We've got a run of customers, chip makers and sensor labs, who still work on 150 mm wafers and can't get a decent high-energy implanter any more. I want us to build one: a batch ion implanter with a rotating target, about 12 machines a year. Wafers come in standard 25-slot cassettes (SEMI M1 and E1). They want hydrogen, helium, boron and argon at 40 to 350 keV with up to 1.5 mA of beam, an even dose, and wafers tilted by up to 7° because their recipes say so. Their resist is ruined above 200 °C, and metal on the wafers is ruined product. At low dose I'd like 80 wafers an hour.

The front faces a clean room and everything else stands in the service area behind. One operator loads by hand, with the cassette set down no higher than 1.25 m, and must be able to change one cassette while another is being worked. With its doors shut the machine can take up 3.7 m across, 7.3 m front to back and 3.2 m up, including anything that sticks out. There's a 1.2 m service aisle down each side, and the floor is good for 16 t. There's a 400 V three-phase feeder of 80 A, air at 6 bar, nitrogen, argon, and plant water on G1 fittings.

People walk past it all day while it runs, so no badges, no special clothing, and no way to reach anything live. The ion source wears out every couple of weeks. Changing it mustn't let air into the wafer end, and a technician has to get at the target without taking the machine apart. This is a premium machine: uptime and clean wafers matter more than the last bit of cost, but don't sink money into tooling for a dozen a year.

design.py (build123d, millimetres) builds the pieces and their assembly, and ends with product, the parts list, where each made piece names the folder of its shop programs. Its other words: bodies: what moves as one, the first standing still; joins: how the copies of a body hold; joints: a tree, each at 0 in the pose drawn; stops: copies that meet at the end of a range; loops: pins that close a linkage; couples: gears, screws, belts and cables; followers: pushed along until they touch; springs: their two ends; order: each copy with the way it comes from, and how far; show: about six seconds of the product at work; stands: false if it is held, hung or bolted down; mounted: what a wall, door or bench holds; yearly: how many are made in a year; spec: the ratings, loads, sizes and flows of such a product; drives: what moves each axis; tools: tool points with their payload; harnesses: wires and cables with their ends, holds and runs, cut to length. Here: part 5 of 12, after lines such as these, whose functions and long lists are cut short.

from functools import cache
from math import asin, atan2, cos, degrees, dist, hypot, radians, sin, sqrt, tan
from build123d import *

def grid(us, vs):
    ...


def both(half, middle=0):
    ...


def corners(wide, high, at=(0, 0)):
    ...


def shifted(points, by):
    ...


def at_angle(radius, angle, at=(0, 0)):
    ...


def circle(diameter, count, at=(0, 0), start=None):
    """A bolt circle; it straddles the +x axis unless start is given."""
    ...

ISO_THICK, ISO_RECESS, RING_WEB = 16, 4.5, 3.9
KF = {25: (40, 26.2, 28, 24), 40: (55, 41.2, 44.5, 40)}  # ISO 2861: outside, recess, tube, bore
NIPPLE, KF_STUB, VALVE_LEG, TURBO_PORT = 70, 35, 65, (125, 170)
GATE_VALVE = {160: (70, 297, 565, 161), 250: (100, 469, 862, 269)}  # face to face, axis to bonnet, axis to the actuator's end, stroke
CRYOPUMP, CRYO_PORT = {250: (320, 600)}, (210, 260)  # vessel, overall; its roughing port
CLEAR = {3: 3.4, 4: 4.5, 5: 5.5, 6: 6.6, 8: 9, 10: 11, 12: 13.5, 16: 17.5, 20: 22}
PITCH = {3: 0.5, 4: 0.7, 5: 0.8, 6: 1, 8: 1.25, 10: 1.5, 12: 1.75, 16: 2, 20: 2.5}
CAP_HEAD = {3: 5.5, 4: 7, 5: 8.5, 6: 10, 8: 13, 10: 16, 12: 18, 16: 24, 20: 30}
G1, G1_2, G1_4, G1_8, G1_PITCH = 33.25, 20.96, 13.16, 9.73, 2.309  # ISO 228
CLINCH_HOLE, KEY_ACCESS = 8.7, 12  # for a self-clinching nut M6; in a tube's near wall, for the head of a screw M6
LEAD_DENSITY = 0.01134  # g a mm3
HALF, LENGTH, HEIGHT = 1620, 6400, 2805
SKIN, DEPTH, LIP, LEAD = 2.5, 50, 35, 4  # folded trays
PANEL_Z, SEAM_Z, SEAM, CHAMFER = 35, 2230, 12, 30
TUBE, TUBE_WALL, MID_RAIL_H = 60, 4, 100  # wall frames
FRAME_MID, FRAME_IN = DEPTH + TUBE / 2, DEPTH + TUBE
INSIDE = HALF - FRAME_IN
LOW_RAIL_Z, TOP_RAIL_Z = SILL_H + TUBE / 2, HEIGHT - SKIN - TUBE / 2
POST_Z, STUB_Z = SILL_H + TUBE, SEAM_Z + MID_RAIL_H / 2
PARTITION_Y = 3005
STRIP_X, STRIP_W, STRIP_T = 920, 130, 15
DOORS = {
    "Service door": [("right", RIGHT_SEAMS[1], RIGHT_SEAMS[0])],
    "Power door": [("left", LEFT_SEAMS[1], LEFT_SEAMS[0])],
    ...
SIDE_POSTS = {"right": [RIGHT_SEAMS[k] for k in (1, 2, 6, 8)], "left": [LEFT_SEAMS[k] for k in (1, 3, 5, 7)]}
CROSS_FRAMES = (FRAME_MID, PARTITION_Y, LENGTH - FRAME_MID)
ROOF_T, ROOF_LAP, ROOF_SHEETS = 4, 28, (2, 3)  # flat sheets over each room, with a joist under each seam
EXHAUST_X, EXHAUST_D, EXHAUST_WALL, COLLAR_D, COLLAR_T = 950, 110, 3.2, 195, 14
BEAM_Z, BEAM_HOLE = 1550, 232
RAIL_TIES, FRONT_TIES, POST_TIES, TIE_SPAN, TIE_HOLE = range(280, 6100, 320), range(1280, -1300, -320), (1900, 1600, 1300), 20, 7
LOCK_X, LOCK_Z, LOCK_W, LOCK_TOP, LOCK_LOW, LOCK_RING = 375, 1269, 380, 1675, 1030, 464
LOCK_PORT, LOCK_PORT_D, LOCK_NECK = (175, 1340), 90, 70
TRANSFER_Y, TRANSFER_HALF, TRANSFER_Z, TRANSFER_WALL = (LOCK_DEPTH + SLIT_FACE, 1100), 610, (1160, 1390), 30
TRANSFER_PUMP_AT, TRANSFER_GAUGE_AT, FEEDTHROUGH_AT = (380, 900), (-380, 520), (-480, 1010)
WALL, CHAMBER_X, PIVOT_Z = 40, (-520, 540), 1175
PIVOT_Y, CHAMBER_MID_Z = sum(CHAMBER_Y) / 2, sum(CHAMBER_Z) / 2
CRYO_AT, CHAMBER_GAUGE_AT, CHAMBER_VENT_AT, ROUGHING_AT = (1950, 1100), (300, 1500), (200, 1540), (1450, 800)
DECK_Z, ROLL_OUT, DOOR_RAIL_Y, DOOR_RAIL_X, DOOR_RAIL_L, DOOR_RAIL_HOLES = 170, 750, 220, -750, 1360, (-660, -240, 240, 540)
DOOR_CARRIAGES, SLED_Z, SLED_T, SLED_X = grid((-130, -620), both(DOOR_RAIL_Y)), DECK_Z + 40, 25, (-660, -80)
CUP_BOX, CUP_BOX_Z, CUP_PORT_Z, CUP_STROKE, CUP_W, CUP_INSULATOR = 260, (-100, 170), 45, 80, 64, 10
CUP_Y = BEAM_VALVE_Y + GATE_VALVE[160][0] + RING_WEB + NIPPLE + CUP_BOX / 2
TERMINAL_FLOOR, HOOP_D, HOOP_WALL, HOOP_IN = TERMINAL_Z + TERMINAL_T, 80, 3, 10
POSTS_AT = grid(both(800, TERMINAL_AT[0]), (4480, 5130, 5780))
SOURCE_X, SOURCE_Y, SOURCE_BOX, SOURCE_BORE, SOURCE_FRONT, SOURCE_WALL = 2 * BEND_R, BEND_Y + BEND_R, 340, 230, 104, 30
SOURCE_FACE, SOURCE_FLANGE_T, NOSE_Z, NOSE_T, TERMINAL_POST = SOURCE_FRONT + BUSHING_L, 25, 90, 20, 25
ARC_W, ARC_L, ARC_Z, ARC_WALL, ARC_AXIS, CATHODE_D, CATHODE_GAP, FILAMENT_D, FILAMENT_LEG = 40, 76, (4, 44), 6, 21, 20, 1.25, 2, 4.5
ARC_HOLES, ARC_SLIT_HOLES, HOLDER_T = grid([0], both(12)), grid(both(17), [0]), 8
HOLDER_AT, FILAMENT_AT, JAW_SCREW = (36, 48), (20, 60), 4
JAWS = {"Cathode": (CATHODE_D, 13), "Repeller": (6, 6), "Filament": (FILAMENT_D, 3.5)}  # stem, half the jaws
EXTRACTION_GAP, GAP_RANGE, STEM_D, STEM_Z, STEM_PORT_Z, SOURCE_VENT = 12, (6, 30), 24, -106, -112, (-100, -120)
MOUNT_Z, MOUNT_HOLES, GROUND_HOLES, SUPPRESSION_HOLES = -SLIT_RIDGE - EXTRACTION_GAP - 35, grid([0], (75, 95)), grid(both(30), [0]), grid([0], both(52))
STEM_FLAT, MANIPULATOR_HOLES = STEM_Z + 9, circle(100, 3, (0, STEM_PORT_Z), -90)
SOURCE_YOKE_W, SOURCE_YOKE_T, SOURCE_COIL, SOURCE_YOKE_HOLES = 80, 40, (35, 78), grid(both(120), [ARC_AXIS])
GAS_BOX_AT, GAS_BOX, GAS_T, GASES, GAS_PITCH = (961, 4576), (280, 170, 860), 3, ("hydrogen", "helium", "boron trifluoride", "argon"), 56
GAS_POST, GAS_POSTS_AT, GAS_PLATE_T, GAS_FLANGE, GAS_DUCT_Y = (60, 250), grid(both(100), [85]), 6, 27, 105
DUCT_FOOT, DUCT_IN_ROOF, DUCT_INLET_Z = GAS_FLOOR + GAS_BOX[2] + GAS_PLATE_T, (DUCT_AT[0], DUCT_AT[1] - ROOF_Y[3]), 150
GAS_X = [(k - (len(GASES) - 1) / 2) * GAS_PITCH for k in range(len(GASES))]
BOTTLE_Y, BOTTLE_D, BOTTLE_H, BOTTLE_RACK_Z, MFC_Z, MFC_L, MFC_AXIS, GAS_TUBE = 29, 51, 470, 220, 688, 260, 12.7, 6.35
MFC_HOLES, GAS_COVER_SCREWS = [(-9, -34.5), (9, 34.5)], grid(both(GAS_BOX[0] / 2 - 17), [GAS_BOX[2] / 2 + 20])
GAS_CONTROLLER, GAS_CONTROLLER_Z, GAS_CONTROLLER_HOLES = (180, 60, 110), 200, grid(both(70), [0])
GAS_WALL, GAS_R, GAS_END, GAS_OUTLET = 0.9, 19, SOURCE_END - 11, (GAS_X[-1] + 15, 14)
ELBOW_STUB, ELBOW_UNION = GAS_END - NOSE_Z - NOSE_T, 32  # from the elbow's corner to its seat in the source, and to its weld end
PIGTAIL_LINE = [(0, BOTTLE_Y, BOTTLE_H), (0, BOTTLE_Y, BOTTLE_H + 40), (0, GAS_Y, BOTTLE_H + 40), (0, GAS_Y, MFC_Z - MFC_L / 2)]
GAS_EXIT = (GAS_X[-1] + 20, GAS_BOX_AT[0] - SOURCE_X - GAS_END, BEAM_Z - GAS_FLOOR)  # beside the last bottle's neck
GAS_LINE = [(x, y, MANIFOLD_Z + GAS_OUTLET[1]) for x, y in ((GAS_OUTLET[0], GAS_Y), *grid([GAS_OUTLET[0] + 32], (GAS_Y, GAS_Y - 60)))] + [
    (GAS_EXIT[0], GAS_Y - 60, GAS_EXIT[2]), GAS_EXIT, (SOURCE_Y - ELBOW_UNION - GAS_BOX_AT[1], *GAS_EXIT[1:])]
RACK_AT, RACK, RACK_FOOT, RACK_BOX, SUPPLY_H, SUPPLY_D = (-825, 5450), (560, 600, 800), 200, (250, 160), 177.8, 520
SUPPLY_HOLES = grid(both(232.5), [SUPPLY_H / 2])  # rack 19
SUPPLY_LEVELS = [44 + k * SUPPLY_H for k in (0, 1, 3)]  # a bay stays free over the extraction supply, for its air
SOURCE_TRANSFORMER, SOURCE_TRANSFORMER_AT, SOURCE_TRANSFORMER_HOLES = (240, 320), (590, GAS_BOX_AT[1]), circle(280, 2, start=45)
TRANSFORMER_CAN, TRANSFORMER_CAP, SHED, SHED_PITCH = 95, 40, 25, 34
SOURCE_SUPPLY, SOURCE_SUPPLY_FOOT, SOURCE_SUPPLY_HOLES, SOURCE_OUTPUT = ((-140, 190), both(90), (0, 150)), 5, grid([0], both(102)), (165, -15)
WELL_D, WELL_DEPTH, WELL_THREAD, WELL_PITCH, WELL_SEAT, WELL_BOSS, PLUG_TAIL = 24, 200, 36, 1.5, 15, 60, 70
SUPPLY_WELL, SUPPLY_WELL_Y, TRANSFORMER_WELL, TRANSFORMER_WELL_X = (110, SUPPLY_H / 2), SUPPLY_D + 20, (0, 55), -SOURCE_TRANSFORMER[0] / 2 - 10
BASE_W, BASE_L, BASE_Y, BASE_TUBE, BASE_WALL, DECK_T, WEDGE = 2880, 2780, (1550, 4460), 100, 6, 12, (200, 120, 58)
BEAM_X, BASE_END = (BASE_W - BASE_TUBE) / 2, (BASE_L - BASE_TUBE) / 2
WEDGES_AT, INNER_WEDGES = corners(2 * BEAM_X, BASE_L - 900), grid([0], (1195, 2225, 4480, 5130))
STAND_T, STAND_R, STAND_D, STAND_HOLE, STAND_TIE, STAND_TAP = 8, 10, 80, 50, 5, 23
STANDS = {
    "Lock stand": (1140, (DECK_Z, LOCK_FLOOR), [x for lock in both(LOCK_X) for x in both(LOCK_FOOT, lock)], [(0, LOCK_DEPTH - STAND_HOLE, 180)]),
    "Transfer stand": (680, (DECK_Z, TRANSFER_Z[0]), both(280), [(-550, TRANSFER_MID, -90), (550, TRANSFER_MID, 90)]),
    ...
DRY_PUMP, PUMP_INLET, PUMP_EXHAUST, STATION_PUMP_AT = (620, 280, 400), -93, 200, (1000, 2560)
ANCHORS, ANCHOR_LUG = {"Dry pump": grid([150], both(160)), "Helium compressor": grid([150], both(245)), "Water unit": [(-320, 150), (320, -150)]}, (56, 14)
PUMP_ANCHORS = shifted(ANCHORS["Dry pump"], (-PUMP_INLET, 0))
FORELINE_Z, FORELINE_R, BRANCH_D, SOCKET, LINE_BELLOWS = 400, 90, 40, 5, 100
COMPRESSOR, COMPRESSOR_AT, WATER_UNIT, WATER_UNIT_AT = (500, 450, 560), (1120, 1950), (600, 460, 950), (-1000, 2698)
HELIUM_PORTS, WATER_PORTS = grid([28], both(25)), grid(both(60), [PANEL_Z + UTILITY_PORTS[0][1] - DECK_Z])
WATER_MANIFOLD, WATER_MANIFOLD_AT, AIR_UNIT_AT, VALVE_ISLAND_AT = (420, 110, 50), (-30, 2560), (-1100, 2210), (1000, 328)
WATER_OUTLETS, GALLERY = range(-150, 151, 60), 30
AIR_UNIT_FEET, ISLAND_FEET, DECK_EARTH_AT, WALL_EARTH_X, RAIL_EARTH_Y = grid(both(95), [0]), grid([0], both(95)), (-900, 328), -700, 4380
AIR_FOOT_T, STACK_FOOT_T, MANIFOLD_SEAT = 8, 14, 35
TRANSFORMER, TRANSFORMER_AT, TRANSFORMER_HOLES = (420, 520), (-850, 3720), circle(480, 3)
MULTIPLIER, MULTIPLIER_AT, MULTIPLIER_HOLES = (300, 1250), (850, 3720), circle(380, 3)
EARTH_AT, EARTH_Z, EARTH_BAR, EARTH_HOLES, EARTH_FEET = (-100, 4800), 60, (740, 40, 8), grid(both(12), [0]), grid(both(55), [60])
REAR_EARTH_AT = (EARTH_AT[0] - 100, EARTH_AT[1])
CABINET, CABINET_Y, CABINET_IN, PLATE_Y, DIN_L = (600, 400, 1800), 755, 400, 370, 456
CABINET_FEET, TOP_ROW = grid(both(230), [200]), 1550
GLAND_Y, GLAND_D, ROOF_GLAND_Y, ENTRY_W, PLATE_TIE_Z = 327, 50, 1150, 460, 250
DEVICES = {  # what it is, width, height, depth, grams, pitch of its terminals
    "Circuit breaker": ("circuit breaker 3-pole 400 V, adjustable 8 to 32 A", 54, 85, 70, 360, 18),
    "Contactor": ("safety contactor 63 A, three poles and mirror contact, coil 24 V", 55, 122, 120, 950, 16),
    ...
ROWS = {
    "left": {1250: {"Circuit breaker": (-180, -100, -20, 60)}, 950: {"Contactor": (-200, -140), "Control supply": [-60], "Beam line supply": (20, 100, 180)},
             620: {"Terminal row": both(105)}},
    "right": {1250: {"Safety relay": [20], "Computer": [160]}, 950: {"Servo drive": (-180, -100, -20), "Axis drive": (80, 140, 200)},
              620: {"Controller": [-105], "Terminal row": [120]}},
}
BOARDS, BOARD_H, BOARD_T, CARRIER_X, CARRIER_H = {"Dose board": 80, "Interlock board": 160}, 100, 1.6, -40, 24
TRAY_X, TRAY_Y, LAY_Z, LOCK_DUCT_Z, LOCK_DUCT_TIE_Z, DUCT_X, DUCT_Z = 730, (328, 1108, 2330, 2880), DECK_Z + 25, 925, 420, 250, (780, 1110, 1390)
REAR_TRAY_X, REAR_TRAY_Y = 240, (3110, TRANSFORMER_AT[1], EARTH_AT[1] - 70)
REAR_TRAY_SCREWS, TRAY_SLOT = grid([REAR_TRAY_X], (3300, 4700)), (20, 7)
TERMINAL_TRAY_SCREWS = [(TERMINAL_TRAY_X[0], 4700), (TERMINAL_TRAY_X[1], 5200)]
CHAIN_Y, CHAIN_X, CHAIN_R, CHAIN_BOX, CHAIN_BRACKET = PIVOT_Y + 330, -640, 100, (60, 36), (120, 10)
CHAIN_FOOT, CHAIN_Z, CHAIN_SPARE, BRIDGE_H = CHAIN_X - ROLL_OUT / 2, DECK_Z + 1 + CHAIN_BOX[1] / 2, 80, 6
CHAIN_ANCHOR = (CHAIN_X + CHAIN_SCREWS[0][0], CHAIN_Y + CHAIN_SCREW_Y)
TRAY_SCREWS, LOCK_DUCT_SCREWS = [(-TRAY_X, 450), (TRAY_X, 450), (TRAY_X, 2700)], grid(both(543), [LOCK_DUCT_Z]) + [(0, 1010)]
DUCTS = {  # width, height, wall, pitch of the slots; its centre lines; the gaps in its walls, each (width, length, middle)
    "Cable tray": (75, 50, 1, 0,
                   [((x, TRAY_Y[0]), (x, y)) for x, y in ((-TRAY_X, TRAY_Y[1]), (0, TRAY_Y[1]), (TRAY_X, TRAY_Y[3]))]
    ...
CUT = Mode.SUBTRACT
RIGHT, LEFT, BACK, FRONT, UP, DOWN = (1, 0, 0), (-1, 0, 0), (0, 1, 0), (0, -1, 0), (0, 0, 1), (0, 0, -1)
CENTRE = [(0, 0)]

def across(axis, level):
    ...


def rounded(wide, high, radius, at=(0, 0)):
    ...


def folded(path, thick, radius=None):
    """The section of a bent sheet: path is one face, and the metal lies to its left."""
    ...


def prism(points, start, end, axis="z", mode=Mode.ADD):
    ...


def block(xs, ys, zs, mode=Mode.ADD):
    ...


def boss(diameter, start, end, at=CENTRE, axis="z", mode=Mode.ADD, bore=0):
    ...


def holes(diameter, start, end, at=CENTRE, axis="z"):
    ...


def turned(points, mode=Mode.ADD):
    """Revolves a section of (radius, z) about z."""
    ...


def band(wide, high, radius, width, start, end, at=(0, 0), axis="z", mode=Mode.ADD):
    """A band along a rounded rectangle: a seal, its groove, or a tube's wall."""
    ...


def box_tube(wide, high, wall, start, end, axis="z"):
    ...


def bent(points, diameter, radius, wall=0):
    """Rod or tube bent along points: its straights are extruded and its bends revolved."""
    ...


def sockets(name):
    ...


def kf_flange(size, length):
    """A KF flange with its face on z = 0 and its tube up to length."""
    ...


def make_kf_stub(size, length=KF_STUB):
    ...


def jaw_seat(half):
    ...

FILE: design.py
def split_holder(grip, half, foot):
    """Split jaws round a stem on the y axis, with a foot for a feedthrough."""
    sole, seat, screw = NOSE_Z - TERMINAL_POST - ARC_AXIS, jaw_seat(half), [(0, grip / 2 + JAW_SCREW)]
    with BuildPart() as p:
        prism([(-half, -half), (max(half, seat), -half), (max(half, seat), sole - 8, 2), (foot + 6, sole - 8), (foot + 6, sole), (-half, sole)], *both(HOLDER_T / 2), "y")
        holes(grip, *both(HOLDER_T / 2), axis="y")
        block(both(0.3), both(HOLDER_T / 2), (-half, sole - 14), CUT)
        holes(3, -half, 0, screw, "x")
        holes(CLEAR[3], 0, seat, screw, "x")
        holes(6, seat, foot, screw, "x")
        holes(CLEAR[4], sole - 8, sole, [(foot, 0)])
    return p.part


@cache
def make_cathode_clamp():
    return split_holder(*JAWS["Cathode"], HOLDER_AT[0])


@cache
def make_repeller_clamp():
    return split_holder(*JAWS["Repeller"], HOLDER_AT[0])


@cache
def make_filament_clamp():
    return split_holder(*JAWS["Filament"], FILAMENT_AT[0] - FILAMENT_LEG)

@cache
def make_electrode_mount():
    """A plate for both electrodes, with a boss that hangs on the manipulator's stem."""
    with BuildPart() as p:
        prism([(-40, -62, 10), (40, -62, 10), (40, 62, 10), (12, 62, 10), (12, 104), (-12, 104), (-12, 62, 10), (-40, 62, 10)], MOUNT_Z - 8, MOUNT_Z)
        block(both(12), (66, 104), (STEM_FLAT, MOUNT_Z - 8))
        prism(rounded(30, 64, 6), MOUNT_Z - 8, MOUNT_Z, mode=CUT)
        holes(CLEAR[6], STEM_FLAT, MOUNT_Z, MOUNT_HOLES)
        holes(11, STEM_FLAT + 10, MOUNT_Z, MOUNT_HOLES)
        holes(4, MOUNT_Z - 8, MOUNT_Z, GROUND_HOLES + SUPPRESSION_HOLES)
    return p.part


@cache
def make_manipulator():
    top = SOURCE_BOX / 2
    with BuildPart() as p:
        prism(rounded(116, 106, 12, (0, STEM_PORT_Z - 8)), top, top + 15, "y")
        boss(78, top + 15, top + 90, [(0, STEM_PORT_Z)], "y")  # round its bellows
        prism(rounded(90, 100, 6, (0, STEM_PORT_Z)), top + 90, top + 180, "y")
        holes(52, top, top + 130, [(0, STEM_PORT_Z)], "y")
        holes(CLEAR[8], top, top + 15, MANIPULATOR_HOLES, "y")
        sockets("Manipulator")
    return p.part


@cache
def make_manipulator_stem():
    with BuildPart() as p:
        boss(STEM_D, 66, SOURCE_BOX / 2 + 130, [(0, STEM_Z)], "y")
        block(both(STEM_D / 2), (66, 104), (STEM_FLAT, STEM_Z + STEM_D / 2), CUT)
        holes(6, STEM_FLAT - 14, STEM_FLAT, MOUNT_HOLES)
    return p.part


@cache
def make_ground_electrode():
    with BuildPart() as p:
        prism(rounded(76, 80, 10), 0, 6)
        prism(rounded(36, 76, 10), 6, 21)
        prism(rounded(8, 54, 3.5), 0, 21, mode=CUT)
        holes(CLEAR[4], 0, 6, GROUND_HOLES)
    return p.part


@cache
def make_suppression_electrode():
    with BuildPart() as p:
        prism(rounded(76, 124, 20), 0, 10)
        prism(rounded(6, 50, 2.5), 0, 10, mode=CUT)
        holes(CLEAR[4], 0, 10, SUPPRESSION_HOLES)
        holes(8, 6, 10, SUPPRESSION_HOLES)
    return p.part


@cache
def make_source_yoke():
    half, pole, reach = SOURCE_BOX / 2, SOURCE_YOKE_W / 2, SOURCE_BOX / 2 + SOURCE_COIL[1] + 2
    jaw = [(-half, reach, 12), (-pole, reach), (-pole, half + 1), (pole, half + 1), (pole, reach + SOURCE_YOKE_T, 10), (-half - SOURCE_YOKE_T, reach + SOURCE_YOKE_T, 20)]
    with BuildPart() as p:
        prism(jaw + [(u, -v, *r) for u, v, *r in jaw[::-1]], *both(pole, ARC_AXIS))
        holes(14, *both(pole, ARC_AXIS), grid([-pole - 7], both(reach)))  # relief for the coil's edge
        holes(CLEAR[10], -half - SOURCE_YOKE_T, -half, SOURCE_YOKE_HOLES, "x")
        holes(18, -half - SOURCE_YOKE_T, -half - 16, SOURCE_YOKE_HOLES, "x")
    return p.part


@cache
def make_source_coil():
    wide, high = SOURCE_COIL
    with BuildPart() as p:
        band(SOURCE_YOKE_W + 6 + wide, SOURCE_YOKE_W + 6 + wide, 8 + wide / 2, wide, 0, high)
    return p.part


# ---- Gas box and supplies ----
@cache
def make_gas_box():
    wide, deep, high = GAS_BOX
    with BuildPart() as p:
        prism(folded([(wide / 2 - GAS_FLANGE, 0), (wide / 2, 0), (wide / 2, deep), (-wide / 2, deep), (-wide / 2, 0), (GAS_FLANGE - wide / 2, 0)], GAS_T), 0, high)
        holes(CLINCH_HOLE, 0, GAS_T, GAS_COVER_SCREWS, "y")
        holes(CLEAR[4], deep - GAS_T, deep, [(x + u, MFC_Z + v) for x in GAS_X for u, v in MFC_HOLES] + shifted(GAS_CONTROLLER_HOLES, (0, GAS_CONTROLLER_Z)), "y")
    return p.part


@cache
def make_gas_box_plate():
    """Floor and top. Air and cables come in by the floor's hole, and the duct draws from the top's."""
    with BuildPart() as p:
        prism(rounded(*GAS_BOX[:2], 2 * GAS_T, (0, GAS_BOX[1] / 2)), 0, GAS_PLATE_T)
        holes(EXHAUST_D - 10, 0, GAS_PLATE_T, [(0, GAS_DUCT_Y)])
        holes(CLEAR[8], 0, GAS_PLATE_T, GAS_POSTS_AT)
    return p.part


@cache
def make_gas_box_insulator():
    radius, length = GAS_POST[0] / 2, GAS_POST[1]
    with BuildPart() as p:
        turned([(0, -18), (6, -18), (6, 0), (radius, 0), *[point for z in range(30, length - 30, 30) for point in ((radius, z), (radius + 10, z + 4), (radius, z + 14))],
                (radius, length), (0, length)])
        holes(8, length - 18, length)
    return p.part


@cache
def make_gas_controller():
    wide, deep, high = GAS_CONTROLLER
    with BuildPart() as p:
        prism(rounded(wide, high, 5), -deep, 0, "y")
        boss(30, high / 2, high / 2 + 25, grid(both(70), [-deep / 2]))  # the sensor heads
        holes(4, -8, 0, GAS_CONTROLLER_HOLES, "y")
    return p.part


@cache
def make_gas_box_cover():
    with BuildPart() as p:
        prism(rounded(GAS_BOX[0], GAS_BOX[2] - 4, 6, (0, GAS_BOX[2] / 2)), -GAS_T, 0, "y")
        holes(CLEAR[6], -GAS_T, 0, GAS_COVER_SCREWS, "y")
        prism(rounded(GAS_BOX[0] - 2 * GAS_EXIT[0] + 12, 9, 4, (GAS_BOX[0] / 2, GAS_EXIT[2])), -GAS_T, 0, "y", CUT)  # for the gas line
    return p.part


@cache
def make_bottle_rack():
    with BuildPart() as p:
        block(both(GAS_BOX[0] / 2 - GAS_T), (3 * GAS_T, BOTTLE_Y + 65), (0, 6))
        with BuildSketch():  # open toward the cover, which keeps the bottles in
            with Locations(*grid(GAS_X, [0])):
                SlotCenterToCenter(2 * BOTTLE_Y, BOTTLE_D + 1, rotation=90)
        extrude(amount=6, mode=CUT)
    return p.part


@cache
def make_gas_bottle():
    with BuildPart() as p:
        turned([(0, 0), (BOTTLE_D / 2, 0, 6), (BOTTLE_D / 2, 340, 22), (13, 355), (13, 400), (22, 400), (22, 444), (GAS_TUBE / 2, 444), (GAS_TUBE / 2, BOTTLE_H),
             (0, BOTTLE_H)])
        prism(circle(22, 6), 446, BOTTLE_H - 4)  # the nut of the face seal 1/4
        boss(30, -25, -15, [(0, 422)], "y")  # the regulator's knob
        holes(4.6, 444, BOTTLE_H)
        sockets("Gas bottle")
    return p.part


@cache
def make_gas_pigtail():
    with BuildPart() as p:
        bent(PIGTAIL_LINE, GAS_TUBE, GAS_R, GAS_WALL)
    return p.part


@cache
def make_flow_controller():
    with BuildPart() as p:
        block(both(14.25), (-128, 0), both(40))
        block(both(14.25), (-2 * MFC_AXIS, 0), both(MFC_L / 2 - 18))
        boss(27, -80, 0, grid([0], (-92, -60, 60, 92)), "y")  # inlet valve, transducer, bypass valve, outlet valve
        for z in both(MFC_L / 2 - 10):
            prism(circle(22, 6, (0, -MFC_AXIS)), *both(8, z))  # the nuts of the face seals 1/4
        boss(12, *both(MFC_L / 2), [(0, -MFC_AXIS)])
        holes(4.6, *both(MFC_L / 2), [(0, -MFC_AXIS)])
        holes(4, -8, 0, MFC_HOLES, "y")  # MFC foot
        sockets("Flow controller")
    return p.part


@cache
def make_gas_manifold():
    with BuildPart() as p:
        block(both(GAS_OUTLET[0]), both(11), (0, 25))
        holes(4.6, 0, GAS_OUTLET[1], grid(GAS_X, [0]))
        holes(5, GAS_X[0] - 4, GAS_OUTLET[0], [(0, GAS_OUTLET[1])], "x")
    return p.part


@cache
def make_gas_union():
    """An elbow at the end of a stem along z, with a face seal 1/4 along y: nut and weld gland."""
    with BuildPart() as p:
        boss(8, -8, 0)
        prism(circle(18, 6), 0, 6)
        boss(GAS_TUBE, 0, ELBOW_STUB)
        block(both(8), both(8), both(8, ELBOW_STUB))
        prism(circle(22, 6, (0, ELBOW_STUB), 0), 8, ELBOW_UNION - 4, "y")
        boss(GAS_TUBE, 8, ELBOW_UNION, [(0, ELBOW_STUB)], "y")
        holes(4, -8, ELBOW_STUB + 3)
        holes(4.6, -3, ELBOW_UNION, [(0, ELBOW_STUB)], "y")
    return p.part


@cache
def make_gas_line():
    with BuildPart() as p:
        bent(GAS_LINE, GAS_TUBE, GAS_R, GAS_WALL)
    return p.part


@cache
def make_exhaust_duct():
    with BuildPart() as p:
        boss(EXHAUST_D, 0, HEIGHT + 40 - DUCT_FOOT, bore=EXHAUST_D - 2 * EXHAUST_WALL)
        holes(KF[25][3], 0, EXHAUST_D / 2, [(0, DUCT_INLET_Z)], "y")  # for the dry pump's exhaust
    return p.part


@cache
def make_supply_rack():
    wide, deep, high = RACK
    with BuildPart() as p:
        block(both(wide / 2), (0, deep), (0, high))
        block(both(wide / 2 - 2), (6, deep - 2), (4, high - 2), CUT)
        block(both(225), (0, deep), (40, high - 40), CUT)
        holes(6, 0, 6, [(x, z + level) for level in SUPPLY_LEVELS for x, z in SUPPLY_HOLES], "y")
        holes(CLEAR[12], 0, 4, grid(both(RACK_FOOT), [deep / 2]))
        block(both(wide / 2 - 20), (SUPPLY_D - RACK_BOX[0], SUPPLY_D), (high, high + RACK_BOX[1]))
        for k in range(6):  # breakers
            block(both(27, 70 * k - 175), (SUPPLY_D - RACK_BOX[0] - 12, SUPPLY_D), both(22, high + RACK_BOX[1] / 2))
    return p.part


def rack_case():
    block(both(241.3), (-3, 0), (0.4, SUPPLY_H - 0.4))
    block(both(220), (0, SUPPLY_D), (3, SUPPLY_H - 3))
    sockets("Rack supply")
    for x in both(205):
        prism([(-3, 35), (-3, 143), (-35, 143, 10), (-35, 35, 10)], *both(4, x), "x")
        block(both(4, x), (-27, -3), (43, 135), CUT)
    holes(CLEAR[6], -3, 0, SUPPLY_HOLES, "y")


def cable_well(face, into, at, axis):
    """A high-voltage receptacle: its contact lies at the bottom of an insulated well, and its mouth earths the cable's screen."""
    boss(WELL_BOSS, face, face + into * 20, [at], axis)
    holes(WELL_THREAD, face, face + into * (WELL_SEAT + 3), [at], axis)
    holes(WELL_D, face, face + into * WELL_DEPTH, [at], axis)


@cache
def make_rack_supply():
    with BuildPart() as p:
        rack_case()
        block((-20, 200), (SUPPLY_D, SUPPLY_D + 20), both(25, SUPPLY_H / 2))  # output terminals
    return p.part


@cache
def make_extraction_supply():
    with BuildPart() as p:
        rack_case()
        cable_well(SUPPLY_WELL_Y, -1, SUPPLY_WELL, "y")
    return p.part


@cache
def make_extraction_plug():
    """Contact, insulating nose, threaded sleeve with its hexagon, and the shell that clamps the screen."""
    with BuildPart() as p:
        turned([(0, 1 - WELL_DEPTH), (3, 1 - WELL_DEPTH), (3, 10 - WELL_DEPTH), (WELL_D / 2 - 3, 10 - WELL_DEPTH), (WELL_D / 2 - 0.2, 20 - WELL_DEPTH), (WELL_D / 2 - 0.2, -WELL_SEAT),
                (WELL_THREAD / 2, -WELL_SEAT), (WELL_THREAD / 2, 0), (16, 0), (16, 45), (11, PLUG_TAIL), (0, PLUG_TAIL)])
        prism(circle(41 / cos(radians(30)), 6), 0, 16)
    return p.part


@cache
def make_source_transformer():
    """A can at the terminal's potential, a resin body with sheds, and a rounded cap at the source's."""
    r, high = SOURCE_TRANSFORMER[0] / 2, SOURCE_TRANSFORMER[1]
    neck, cap = r - SHED, high - TRANSFORMER_CAP
    with BuildPart() as p:
        turned([(0, 0), (r + 40, 0), (r + 40, STACK_FOOT_T, 6), (r, STACK_FOOT_T), (r, TRANSFORMER_CAN, 8), (neck, TRANSFORMER_CAN),
                *[point for z in range(TRANSFORMER_CAN + 16, cap - 20, SHED_PITCH) for point in ((neck, z), (r, z + 4), (r, z + 9), (neck, z + 16))],
                (neck, cap), (r, cap, 8), (r, high, 4), (0, high)])
        holes(CLEAR[12], 0, STACK_FOOT_T, SOURCE_TRANSFORMER_HOLES)
        holes(8, high - 20, high, SOURCE_SUPPLY_HOLES)
        cable_well(TRANSFORMER_WELL_X, 1, TRANSFORMER_WELL, "x")
        sockets("Source transformer")
    return p.part


@cache
def make_source_supply():
    """Its edges are rounded against corona."""
    with BuildPart() as p:
        block(*SOURCE_SUPPLY)
        fillet(p.edges(), 20)
        prism(rounded(50, 230, 15), 0, SOURCE_SUPPLY_FOOT)
        prism(rounded(36, 160, 12, (SOURCE_OUTPUT[0], 0)), SOURCE_OUTPUT[1], 25)  # output terminals
        holes(CLEAR[8], 0, SOURCE_SUPPLY_FOOT, SOURCE_SUPPLY_HOLES)
        sockets("Source supply")
    return p.part


# ---- Bases and stands ----
def stand_holes(name):
    _, _, line, places = STANDS[name]
    return [at_angle(u, turn, (x, y)) for x, y, turn in places for u in line]


@cache
def make_levelling_wedge():
    long, wide, high = WEDGE
    with BuildPart() as p:
        prism(rounded(wide, long, 8), 0, 16)
        block(both(wide / 2 - 6), both(long / 2 - 12), (16, high - 20))
        prism(rounded(wide, long, 8), high - 20, high)
        prism(circle(22, 6, (0, 27)), long / 2 - 12, long / 2 + 14, "y")
        holes(20, high - 20, high)
    return p.part


@cache
def make_base_beam():
    with BuildPart() as p:
        box_tube(BASE_TUBE, BASE_TUBE, BASE_WALL, *both(BASE_L / 2), "y")
        holes(CLEAR[20], *both(BASE_TUBE / 2), [(0, y) for _, y in WEDGES_AT[:2]])
    return p.part


@cache
def make_cross_beam():
    with BuildPart() as p:
        box_tube(BASE_TUBE, BASE_TUBE, BASE_WALL, *both(BEAM_X - BASE_TUBE / 2), "x")
    return p.part


def deck(middle, tapped):
    with BuildPart() as p:
        block(both(BASE_W / 2), both(BASE_L / 2), (-DECK_T, 0))
        holes(CLEAR[20], -DECK_T, 0, WEDGES_AT)
        holes(20, -DECK_T, 0, corners(2 * BEAM_X, 2 * BASE_END))  # for eye bolts
        for size, points in tapped.items():
            holes(size, -DECK_T, 0, shifted(points, (0, -middle)))
    return p.part


@cache
def make_front_deck():
    return deck(BASE_Y[0], {
        6: grid([DOOR_RAIL_X + x for x in DOOR_RAIL_HOLES], both(DOOR_RAIL_Y, PIVOT_Y))
        + shifted(AIR_UNIT_FEET, AIR_UNIT_AT) + shifted(ISLAND_FEET, VALVE_ISLAND_AT) + [*TRAY_SCREWS, CHAIN_ANCHOR], 5: [DECK_EARTH_AT],
        8: shifted(grid(both(WATER_MANIFOLD[0] / 2 - 15), [0]), WATER_MANIFOLD_AT), 10: [(SLED_X[0] - ROLL_OUT - 15, PIVOT_Y), *PIPE_STANDS],
        12: [(x, CABINET_Y + u) for u, v in CABINET_FEET for x in both(HALF - CABINET_IN - v)] + shifted(PUMP_ANCHORS, STATION_PUMP_AT)
        + shifted(ANCHORS["Helium compressor"], COMPRESSOR_AT) + shifted(ANCHORS["Water unit"], WATER_UNIT_AT)})


@cache
def make_rear_deck():
    return deck(BASE_Y[1], {6: REAR_TRAY_SCREWS, 8: shifted(EARTH_FEET, EARTH_AT), 12: shifted(TRANSFORMER_HOLES, TRANSFORMER_AT) + shifted(MULTIPLIER_HOLES, MULTIPLIER_AT),
                            20: POSTS_AT, 5: [REAR_EARTH_AT]})


def stand_ties(name):
    foot, top = STANDS[name][1]
    return range(200, top - foot - 150, 300)


def stand(name):
    """A plate folded back on four sides; its screws stand on y = 0."""
    wide, (foot, top), line, _ = STANDS[name]
    half, high, fold, web, edge = wide / 2, top - foot, STAND_T + STAND_R, -STAND_HOLE, STAND_D - STAND_HOLE
    with BuildPart() as p:
        prism(folded([(edge, high), (web, high), (web, 0), (edge, 0)], STAND_T, STAND_R), fold - half, half - fold, "x")
        prism(folded([(-half, edge), (-half, web), (half, web), (half, edge)], STAND_T, STAND_R), fold, high - fold)
        prism(rounded(wide - 72, high - 200, 30, (0, high / 2)), web, web + STAND_T, "y", CUT)
        holes(CLEAR[12], 0 if foot > DECK_Z else fold, high, grid(line, [0]))
        if name in ("Transfer stand", "Cup stand", "Lens stand"):
            holes(STAND_T, -half, half, grid(both(TIE_SPAN / 2, STAND_TIE), stand_ties(name)), "x")
        if name == "Lock stand":
            holes(6, web, web + STAND_T, shifted(LOCK_DUCT_SCREWS, (0, -foot)), "y")
    return p.part


@cache
def make_lock_stand():
    return stand("Lock stand")


@cache
def make_transfer_stand():
    return stand("Transfer stand")


@cache
def make_chamber_stand():
    return stand("Chamber stand")


@cache
def make_cup_stand():
    return stand("Cup stand")


@cache
def make_lens_stand():
    return stand("Lens stand")


@cache
def make_analyser_stand():
    return stand("Analyser stand")


# ---- Forelines, in the machine's frame. Each end is given by the face of the valve or pump that it meets ----
LINE_END = RING_WEB + LINE_BELLOWS
LOCK_OUTLETS = [(x - LOCK_W / 2 - LOCK_NECK - RING_WEB - VALVE_LEG, LOCK_PORT[0], LOCK_PORT[1] - VALVE_LEG) for x in both(LOCK_X)]
CHAMBER_OUTLET = (CHAMBER_X[1] + KF_STUB + RING_WEB + VALVE_LEG, ROUGHING_AT[0], ROUGHING_AT[1] - VALVE_LEG)
TRANSFER_OUTLET = (TRANSFER_PUMP_AT[0] + TURBO_PORT[0], TRANSFER_PUMP_AT[1], TRANSFER_Z[0] - RING_WEB - TURBO_PORT[1])
CUP_OUTLET = (CUP_BOX / 2 + RING_WEB + TURBO_PORT[1], CUP_Y, BEAM_Z + CUP_PORT_Z - TURBO_PORT[0])
CRYO_OUTLET = (CHAMBER_X[1] + NIPPLE + GATE_VALVE[250][0] + 2 * RING_WEB + CRYO_PORT[1], CRYO_AT[0] + CRYO_PORT[0], CRYO_AT[1])
CRYO_RISER = (CHAMBER_OUTLET[0], CRYO_OUTLET[1] + 265)
STATION_INLET, FORELINE_X, FORELINE_JOINT = (*STATION_PUMP_AT, DECK_Z + DRY_PUMP[2]), CHAMBER_OUTLET[0], 600
FORELINE_D, FORELINE_WALL, BRANCH_WALL, BRANCH_END = 1.75 * IN, 2, 1.5, LINE_END - SOCKET
PIPE_STANDS, DOGLEG_X = [(-450, LOCK_PORT[0]), *grid([FORELINE_X], (720, 2100))], FORELINE_X + 100


def centre_line(name):
    """The corners of a foreline or branch."""
    x, y, z = {"Lock foreline": LOCK_OUTLETS[0], "Main foreline": CUP_OUTLET, "Lock branch": LOCK_OUTLETS[1], "Chamber branch": CHAMBER_OUTLET,
               "Transfer branch": TRANSFER_OUTLET, "Pump branch": STATION_INLET, "Cryo branch": CRYO_OUTLET}[name]
    on_main, joint, riser = (FORELINE_X, y, FORELINE_Z), (FORELINE_X, FORELINE_JOINT, FORELINE_Z), [(x, y, FORELINE_Z), (x, y, z - LINE_END)]
    return {"Lock foreline": [*riser[::-1], on_main, joint], "Main foreline": [joint, on_main, *riser],
            "Transfer branch": [on_main, (FORELINE_X, y, FORELINE_Z + 140), (DOGLEG_X, y, z), (x + BRANCH_END, y, z)],
            "Cryo branch": [(*CRYO_RISER, FORELINE_Z), (*CRYO_RISER, z), (x, CRYO_RISER[1], z), (x, y + BRANCH_END, z)],
            "Pump branch": [on_main, (FORELINE_X, y, z + 275), (x, y, z + 275), (x, y, z + BRANCH_END)]}.get(name, [riser[0], (x, y, z - BRANCH_END)])


def foreline(name, branches):
    with BuildPart() as p:
        bent(centre_line(name), FORELINE_D, FORELINE_R, FORELINE_WALL)
        holes(BRANCH_D - 4, FORELINE_Z, FORELINE_Z + BRANCH_D, branches)
    return p.part


def branch(name, main):
    """It stands on the main line, which runs along that axis, and ends in the socket of a stub."""
    points = centre_line(name)
    x, y, z = points[0]
    with BuildPart() as p:
        if len(points) > 2:
            bent(points, BRANCH_D, FORELINE_R, BRANCH_WALL)
        else:
            boss(BRANCH_D, z, points[1][2], [(x, y)], bore=BRANCH_D - 2 * BRANCH_WALL)
        holes(KF[40][2], *both(BRANCH_D, x if main == "x" else y), [(y if main == "x" else x, z)], main)
    return p.part


@cache
def make_lock_foreline():
    return foreline("Lock foreline", [LOCK_OUTLETS[1][:2]])


@cache
def make_main_foreline():
    return foreline("Main foreline", [(FORELINE_X, end[1]) for end in (TRANSFER_OUTLET, CHAMBER_OUTLET, CRYO_RISER, STATION_INLET)])


@cache
def make_lock_branch():
    return branch("Lock branch", "x")


@cache
def make_chamber_branch():
    return branch("Chamber branch", "y")


@cache
def make_transfer_branch():
    return branch("Transfer branch", "y")


@cache
def make_pump_branch():
    return branch("Pump branch", "y")


@cache
def make_cryo_branch():
    return branch("Cryo branch", "y")


@cache
def make_foreline_bellows():
    with BuildPart() as p:
        kf_flange(40, LINE_BELLOWS)
        for z in range(28, LINE_BELLOWS - 15, 8):
            turned(rounded(6, 4, 1.5, (23.5, z)))
    return p.part


@cache
def make_pipe_stand():
    high = FORELINE_Z - DECK_Z
    with BuildPart() as p:
        boss(10, 1 - DECK_T, 0)
        prism(circle(26, 6), 0, high)
        boss(FORELINE_D + 12, *both(14), [(0, high)], "y")
        block(both(FORELINE_D / 2 + 18), both(14), both(5, high))  # hinge and latch
        holes(FORELINE_D, *both(14), [(0, high)], "y")
    return p.part


@cache
def make_source_foreline():
    length = BEAM_Z - TURBO_PORT[0] - TERMINAL_FLOOR - DRY_PUMP[2] - 2 * RING_WEB
    with BuildPart() as p:
        kf_flange(40, length / 2)
        for k in range(3):
            turned(rounded(6, 4, 1.5, (23.5, length / 2 - 4 - 8 * k)))
        mirror(about=Plane.XY.offset(length / 2))
    return p.part


# ---- Bought machines ----
def housed_unit(name, long, wide, high):
    """A sheet steel case on four feet, with two hold-down brackets, and a louvre in one end."""
    lug, thick = ANCHOR_LUG
    for at in ANCHORS[name]:
        prism(rounded(lug, lug, 6, at), 0, 30)
    band(long + lug, wide + lug, 12 + lug / 2, lug, thick, 30, mode=CUT)
    holes(CLEAR[12], 0, thick, ANCHORS[name])
    prism(rounded(long, wide, 12), 30, high)
    boss(50, 0, 30, corners(long - 90, wide - 70))
    for k in range(5):
        block((long / 2 - 3, long / 2), both(wide / 2 - 50), (high - 50 - 22 * k, high - 40 - 22 * k), CUT)


@cache
def make_dry_pump():
    long, wide, high = DRY_PUMP
    with BuildPart() as p:
        housed_unit("Dry pump", long, wide, high - 50)
        add(Location((PUMP_INLET, 0, high), (180, 0, 0)) * make_kf_stub(40, 50))
        add(Location((PUMP_EXHAUST, 0, high), (180, 0, 0)) * make_kf_stub(25, 50))
        sockets("Dry pump")
    return p.part


@cache
def make_helium_compressor():
    with BuildPart() as p:
        housed_unit("Helium compressor", *COMPRESSOR)
        boss(26, COMPRESSOR[2], COMPRESSOR[2] + 40, HELIUM_PORTS)
        sockets("Helium compressor")
    return p.part


@cache
def make_water_unit():
    with BuildPart() as p:
        housed_unit("Water unit", *WATER_UNIT)
        boss(G1, *both(WATER_UNIT[0] / 2 + 35), WATER_PORTS, "x")
        sockets("Water unit")
    return p.part


@cache
def make_water_manifold():
    """A feed and a return gallery, each with an inlet G1/2 and six outlets G1/4."""
    long, wide, high = WATER_MANIFOLD
    with BuildPart() as p:
        block(both(long / 2), both(wide / 2), (0, high))
        holes(16, -long / 2, long / 2 - 45, grid(both(GALLERY), [high / 2]), "x")
        holes(G1_2, -long / 2, 20 - long / 2, grid(both(GALLERY), [high / 2]), "x")
        holes(G1_4, high / 2, high, grid(WATER_OUTLETS, both(GALLERY)))
        holes(CLEAR[8], 0, high, grid(both(long / 2 - 15), [0]))
        holes(CAP_HEAD[8] + 2, MANIFOLD_SEAT, high, grid(both(long / 2 - 15), [0]))
    return p.part


@cache
def make_air_unit():
    with BuildPart() as p:
        block(both(105), both(30), (0, AIR_FOOT_T))
        block(both(20), (26, 30), (AIR_FOOT_T, 220))
        block(both(77), (-40, 26), (170, 220))
        boss(56, 40, 170, grid(both(42), [-7]))
        boss(46, 220, 285, [(-42, -7)])
        boss(42, -62, -40, [(-42, 195)], "y")
        holes(CLEAR[6], 0, AIR_FOOT_T, AIR_UNIT_FEET)
        sockets("Air unit")
    return p.part


@cache
def make_valve_island():
    with BuildPart() as p:
        block(both(50), both(105), (0, AIR_FOOT_T))
        block(both(50), both(86), (AIR_FOOT_T, 50))
        for k in range(14):
            block(both(45), both(5, 12 * k - 78), (50, 88))
        holes(CLEAR[6], 0, AIR_FOOT_T, ISLAND_FEET)
        sockets("Valve island")
    return p.part


@cache
def make_isolation_transformer():
    r, high = TRANSFORMER[0] / 2, TRANSFORMER[1]
    with BuildPart() as p:
        turned([(0, 0), (r + 50, 0), (r + 50, STACK_FOOT_T, 6), (r - 20, STACK_FOOT_T),
             *[point for z in range(70, high - 60, 60) for point in ((r - 20, z), (r, z + 8), (r, z + 14), (r - 20, z + 22))],
                (r - 20, high - 18), (r + 50, high - 18, 6), (r + 50, high), (0, high)])
        holes(CLEAR[12], 0, STACK_FOOT_T, TRANSFORMER_HOLES)
        holes(12, high - 18, high, TRANSFORMER_HOLES)
        sockets("Isolation transformer")
    return p.part


@cache
def make_multiplier():
    r, high = MULTIPLIER[0] / 2, MULTIPLIER[1]
    with BuildPart() as p:
        turned([(0, 0), (r + 60, 0), (r + 60, STACK_FOOT_T), (r, STACK_FOOT_T),
                *[point for z in range(260, high - 200, 200) for point in ((r, z), (r + 30, z, 12), (r + 30, z + 26, 12), (r, z + 26))],
                (r, high - 140), (r + 100, high - 140, 68), (r + 100, high, 68), (0, high)])
        holes(CLEAR[12], 0, STACK_FOOT_T, MULTIPLIER_HOLES)
        sockets("Multiplier")
    return p.part


@cache
def make_earthing_actuator():
    with BuildPart() as p:
        block(both(70), (20, 100), (0, 10))
        prism(rounded(80, 90, 8, (0, 55)), 10, 110, "y")
        holes(40.1, 10, 70, [(0, EARTH_Z)], "y")
        holes(CLEAR[8], 0, 10, EARTH_FEET)
        sockets("Earthing actuator")
    return p.part


@cache
def make_earthing_actuator_output():
    with BuildPart() as p:
        boss(40, 0, 70, axis="y")
        holes(6, 0, 14, EARTH_HOLES, "y")
    return p.part


@cache
def make_earthing_bar():
    long, wide, thick = EARTH_BAR
    with BuildPart() as p:
        with BuildSketch(Plane.XZ):
            with Locations((long / 2, 0)):
                SlotCenterToCenter(long, wide)
        extrude(amount=thick)
        holes(CLEAR[6], -thick, 0, EARTH_HOLES, "y")
    return p.part


# ---- Cabinets ----
@cache
def make_cabinet():
    wide, deep, high = CABINET
    with BuildPart() as p:
        block(both(wide / 2), (0, deep), (0, high))
        block(both(wide / 2 - 1.5), (1.5, deep - 1.5), (4, high - SKIN), CUT)
        block(both(wide / 2 - 25), (0, 1.5), (50, high - 40), CUT)
        block(both(wide / 2 - 35), (PLATE_Y, PLATE_Y + 3), (100, high - 60))  # mounting plate
        boss(16, PLATE_Y + 3, deep - 1.5, corners(wide - 110, high - 240, (0, high / 2 + 20)), "y")
        prism(rounded(ENTRY_W, 70, 10, (0, 40)), deep - 1.5, deep, "y", CUT)  # cable entry
        holes(TIE_HOLE, PLATE_Y, PLATE_Y + 3, grid(range(-230, 240, TIE_SPAN), [PLATE_TIE_Z]), "y")
        holes(GLAND_D + 0.2, high - SKIN, high, [(0, GLAND_Y)])
        for z in (10, high - 30):  # hinges
            block((wide / 2 - 16, wide / 2), (-20, 0), (z, z + 20))
        boss(8, 30, 60, [(wide / 2 - 8, -12)])
        boss(8, high - 60, high - 30, [(wide / 2 - 8, -12)])
        block((-wide / 2, 20 - wide / 2), (-2, 0), both(40, high / 2))  # the latch's keeper
        for z in (*ROWS["left"], TOP_ROW):  # top-hat rails 35 x 7.5, EN 60715
            half = [(0, 13.5), (-6.5, 13.5), (-6.5, 17.5), (-7.5, 17.5), (-7.5, 12.5), (-1, 12.5)]
            prism(shifted(half + [(u, -v) for u, v in half[::-1]], (PLATE_Y, z)), *both(DIN_L / 2), "x")
        holes(CLEAR[12], 0, 4, CABINET_FEET)
    return p.part


@cache
def make_cabinet_door():
    wide, _, high = CABINET
    with BuildPart() as p:
        prism([(-wide / 2, -2), (-wide / 2, -22, 3), (wide / 2 + 2, -22, 9.9), (wide / 2 + 2, -2, 9.9)], 30, high - 30)
        block(both(wide / 2 - 22), (-20, -2), (50, high - 50), CUT)
        prism(rounded(30, 150, 8, (50 - wide / 2, high / 2)), -36, -22, "y")  # handle
        holes(8.1, 30, high - 30, [(wide / 2 - 8, -12)])
    return p.part


@cache
def make_main_breaker():
    with BuildPart() as p:
        block(both(52.5), (-86, -4), both(80.5))
        block(both(8), (-108, -86), (0, 22))
        block(both(130), (-60, -4), (-80.5, -30))  # distribution terminals
        rail_foot(105)
    return p.part


def rail_foot(wide):
    """The catch on a top-hat rail, EN 60715."""
    block(both(wide / 2), (-7.5, -2), both(17), CUT)
    block(both(wide / 2), (-7.5, -6.5), both(17.5), CUT)


@cache
def make_rail_device(name):
    _, wide, high, deep, *_ = DEVICES[name]
    with BuildPart() as p:
        block(both(wide / 2), (-7.5 - 0.7 * deep, -4), both(high / 2))
        block(both(wide / 2), (-7.5 - deep, -4), both(0.3 * high))
        rail_foot(wide)
    return p.part


def board_x(name):
    """The boards lie end to end in the carrier."""
    return (sum(BOARDS.values()) - BOARDS[name]) / 2 * (-1 if name == "Dose board" else 1)


@cache
def make_board_carrier():
    half = sum(BOARDS.values()) / 2
    with BuildPart() as p:
        block(both(half + 3), (-CARRIER_H - BOARD_T - 1.5, -4), both(BOARD_H / 2 + 2))
        block(both(half + 0.1), (-CARRIER_H, -10), both(BOARD_H / 2 - 1.5), CUT)
        block(both(half + 0.1), (-CARRIER_H - BOARD_T, -CARRIER_H), both(BOARD_H / 2 + 0.1), CUT)
        block(both(half + 0.1), (-CARRIER_H - BOARD_T - 1.5, -CARRIER_H), both(BOARD_H / 2 - 0.6), CUT)
        rail_foot(2 * half + 6)
    return p.part


def circuit_board(name):
    with BuildPart() as p:
        block(both(BOARDS[name] / 2), both(BOARD_H / 2), (0, BOARD_T))
    return p.part


@cache
def make_dose_board():
    return circuit_board("Dose board")


@cache
def make_interlock_board():
    return circuit_board("Interlock board")


def duct_spans(name, less=0):
    """The rectangle round each centre line of a duct."""
    wide, _, _, _, lines, _ = DUCTS[name]
    return [[(a - wide / 2 + less, b + wide / 2 - less) for a, b in zip(*line)] for line in lines]

@cache
def make_duct(name):
    """Lengths of duct, cut and butted together. A slotted duct has a cover, a tray has none."""
    wide, high, wall, pitch, lines, gaps = DUCTS[name]
    with BuildPart() as p:
        for spans in duct_spans(name):
            block(*spans, (0, high))
        for spans in duct_spans(name, wall):
            block(*spans, (wall, high - wall * bool(pitch)), CUT)
        for gap_w, gap_l, (x, y) in gaps:
            block(both(gap_w / 2, x), both(gap_l / 2, y), (wall, high), CUT)
        if pitch:
            uprights = [a[0] for a, b in lines if a[0] == b[0]]
            with Locations(*[(x, a[1], high / 2) for a, b in lines for x in range(a[0], b[0])
                             if x % pitch == 0 and all(abs(x - u) > wide / 2 + 8 for u in uprights)]):
                Box(pitch - 4, wide, high - 4 * wall, mode=CUT)
        else:
            slots = {"Cable tray": [*TRAY_SCREWS, CHAIN_ANCHOR], "Rear tray": REAR_TRAY_SCREWS, "Terminal tray": TERMINAL_TRAY_SCREWS}[name]
            with BuildSketch():
                with Locations(*[Location(at, 90 * (at[0] > 0)) for at in slots]):
                    SlotOverall(*TRAY_SLOT)
            extrude(amount=wall, mode=CUT)
        if name in ("Cable tray", "Rear tray"):
            with Locations(Pos(CHAIN_FOOT - 30, CHAIN_Y, wall) if name == "Cable tray" else Location((REAR_TRAY_X, REAR_TRAY_Y[0], wall), 90)):  # a bridge for ties
                Box(30, 40, BRIDGE_H, align=(Align.CENTER, Align.CENTER, Align.MIN))
                Box(20, 40, BRIDGE_H - 2, align=(Align.CENTER, Align.CENTER, Align.MIN), mode=CUT)
        if name == "Lock duct":
            with BuildSketch():
                with Locations(*LOCK_DUCT_SCREWS):
                    SlotOverall(*TRAY_SLOT)
            extrude(amount=wall, mode=CUT)
            holes(12, high - wall, high, LOCK_DUCT_SCREWS)
            holes(TIE_HOLE, 0, wall, grid((-30, -10, 10, 30), [LOCK_DUCT_TIE_Z]))
    return p.part


@cache
def make_cable_grommet():
    with BuildPart() as p:
        turned([(12, -SKIN - 6), (GLAND_D / 2 - 2, -SKIN - 6), (GLAND_D / 2 + 2, -ROOF_T), (GLAND_D / 2 + 0.1, -ROOF_T), (GLAND_D / 2 + 0.1, 0),
                (GLAND_D / 2 + 4, 0), (GLAND_D / 2 + 4, 3), (21, 14), (12, 14)])
    return p.part


# ---- The parts list: what each piece is, where its copies stand, and the body that carries them ----
PIECES, AT, SETS, BODIES = {}, {}, {}, {"frame": []}
HERE = Location()


def made(material, finish, **more):
    return {"material": material, "finish": finish, **more}


def bought(name, material, finish, grams, **more):
    return {"bought": name, "material": material, "finish": finish, "grams": grams, **more}


def thread(d, start, end, at=CENTRE, axis="z", male=False, pitch=None):
    return [{"male": male, "d": d, "pitch": pitch or PITCH[d], "from": list(across(axis, start).from_local_coords(p)),
         "to": list(across(axis, end).from_local_coords(p))} for p in at]


def part(name, what, places, body=None, stock=None):
    """body: one for all copies, or one for each equal share of them. stock: the standard piece of which this set takes the next copies."""
    piece, places, bodies = stock or name, places if isinstance(places, list) else [places], body if isinstance(body, list) else [body]
    first = len(AT.setdefault(piece, [])) + 1
    AT[piece] += places
    PIECES[piece] = dict(what) if "bought" in what else {"folder": piece.lower().replace(" ", "_"), **what}
    SETS[name] = [f"{piece}-{first + k}" for k in range(len(places))]
    for k, copy in enumerate(SETS[name]):
        if carrier := bodies[k * len(bodies) // len(places)]:
            BODIES.setdefault(carrier, []).append(copy)


def screws(name, code, places, body=None):
    standard, size = code.split()
    part(name, {"bought": code, "finish": "stainless"}, places, body, {"ISO4762": "Cap screw ", "ISO7380": "Button screw ", "ISO4017": "Hex bolt "}[standard] + size)


def locking_screws(name, places, body=None):
    part(name, bought("cap screw with a locking pellet, M10x30", "stainless steel 304", "stainless", 29, threads=thread(10, 0, -30, male=True)), places, body,
         "Locking screw M10x30")


def seal(name, bore, places, body=None):
    part(name, bought(f"O-ring FKM {bore} x 5.3", "rubber FKM", "black rubber", round(bore / 8)), places, body, f"Seal ring {bore}")


def every(name):
    return list(SETS.get(name, [name]))


def facing(way, level, points=CENTRE, frames=HERE):
    """Places on the plane at that level, with their z along way, in each of the frames."""
    axis = "xyz"[[abs(v) for v in way].index(1)]
    turn = Plane((0, 0, 0), x_dir=BACK if axis == "x" else RIGHT, z_dir=way).location
    return within(frames, *[Pos(across(axis, level).from_local_coords(p)) * turn for p in points])


def within(frames, *places):
    return [frame * place for frame in (frames if isinstance(frames, list) else [frames]) for place in places]


def bearing(name, size, places, inner, outer):
    for ring, body in (("inner", inner), ("outer", outer)):
        part(f"{name} {ring}", {"bought": f"BEARING {size}"}, places, body)


FRAME_STEEL = made("mild steel S235", "dark grey paint")
PANEL_STEEL = made("steel DC01", "#cdd0d3 paint")
BLUE_ALUMINIUM = made("aluminium 6061-T6", "#3967bd paint")
ALUMINIUM = made("aluminium 6061-T6", "aluminium")
SILICON_COATED = made("aluminium 6061-T6", "grey steel")
PLATE_ALUMINIUM = made("aluminium 5083", "aluminium")
SHEET_ALUMINIUM = made("aluminium 5052-H32", "aluminium")
STAINLESS = made("stainless steel 304", "stainless")
MAGNET_STEEL = made("mild steel S235", "#2f5f9e paint")
GRAPHITE = made("graphite", "graphite")
TUNGSTEN = made("tungsten", "grey steel")
ALUMINA = made("ceramic Al2O3", "white ceramic")
WINDING = made("copper winding", "copper")
PEEK = made("PEEK", "#c8b48c plastic")


# ---- Enclosure ----
def on_wall(wall, along, z=0, inward=0):
    x, y, turn = {"front": (along, 0, 0), "right": (HALF, along, 90), "rear": (along, LENGTH, 180), "left": (-HALF, along, -90)}[wall]
    return Pos(x, y, z) * Rot(0, 0, turn) * Pos(0, inward, 0)


def lead_sheet(shape):
    wide, high = sorted(shape.bounding_box().size)[1:]
    return bought(f"lead sheet {LEAD} mm, cut and folded to {wide:.0f} x {high:.0f}", "lead", "dark grey paint", round(shape.volume * LEAD_DENSITY))


def lead_strip(shape):
    _, wide, long = sorted(shape.bounding_box().size)
    return bought(f"flat strip of hard lead {wide:.0f} x {LEAD}, {long:.0f} long", "lead", "dark grey paint", round(shape.volume * LEAD_DENSITY))


WALLS = {"front": 0, "right": LENGTH / 2, "rear": 0, "left": LENGTH / 2}
SIDES = ("right", "left")
DOOR_COPIES = [f"{name}-{k + 1}" for name, doors in DOORS.items() for k in range(len(doors))]
DOOR_BODIES = [copy.lower().replace("-", " ") for copy in DOOR_COPIES]
BODY_OF_DOOR = dict(zip(DOOR_COPIES, DOOR_BODIES))
LINED = {}  # the lead of each tray round the high-voltage room

part("Side sill", ALUMINIUM, [on_wall(wall, LENGTH / 2) for wall in SIDES])
part("End sill", ALUMINIUM, [on_wall(wall, 0) for wall in ("front", "rear")])
for level, z in (("low", LOW_RAIL_Z), ("mid", SEAM_Z), ("top", TOP_RAIL_Z)):
    part(f"Cross {level} rail", FRAME_STEEL, [on_wall("front", 0, z, FRAME_MID), Pos(0, PARTITION_Y, z), on_wall("rear", 0, z, FRAME_MID)])
    for wall in SIDES:
        part(f"{wall.title()} {level} rail", FRAME_STEEL, on_wall(wall, WALLS[wall], z, FRAME_MID), stock=None if level == "mid" else f"Side {level} rail")
part("Wall post", FRAME_STEEL, [on_wall(wall, y, POST_Z, FRAME_MID) for wall in SIDES for y in SIDE_POSTS[wall]])
part("Corner post", FRAME_STEEL, [on_wall(wall, y, POST_Z, FRAME_MID) for wall in SIDES for y in CROSS_FRAMES])
part("End post", FRAME_STEEL, [Pos(x, y, POST_Z) * Rot(0, 0, 180 * (x < 0)) for y in CROSS_FRAMES for x in both(INSIDE - TUBE / 2)])
part("Header post", FRAME_STEEL, [on_wall(wall, y, STUB_Z, FRAME_MID) for wall in SIDES for y in CROSS_FRAMES]
     + [Pos(x, y, STUB_Z) for y in CROSS_FRAMES for x in both(STRIP_X)]
     + [on_wall(wall, y, STUB_Z, FRAME_MID) for wall in SIDES for y in SIDE_POSTS[wall]])  # over the wall posts, so that the top rails don't sag
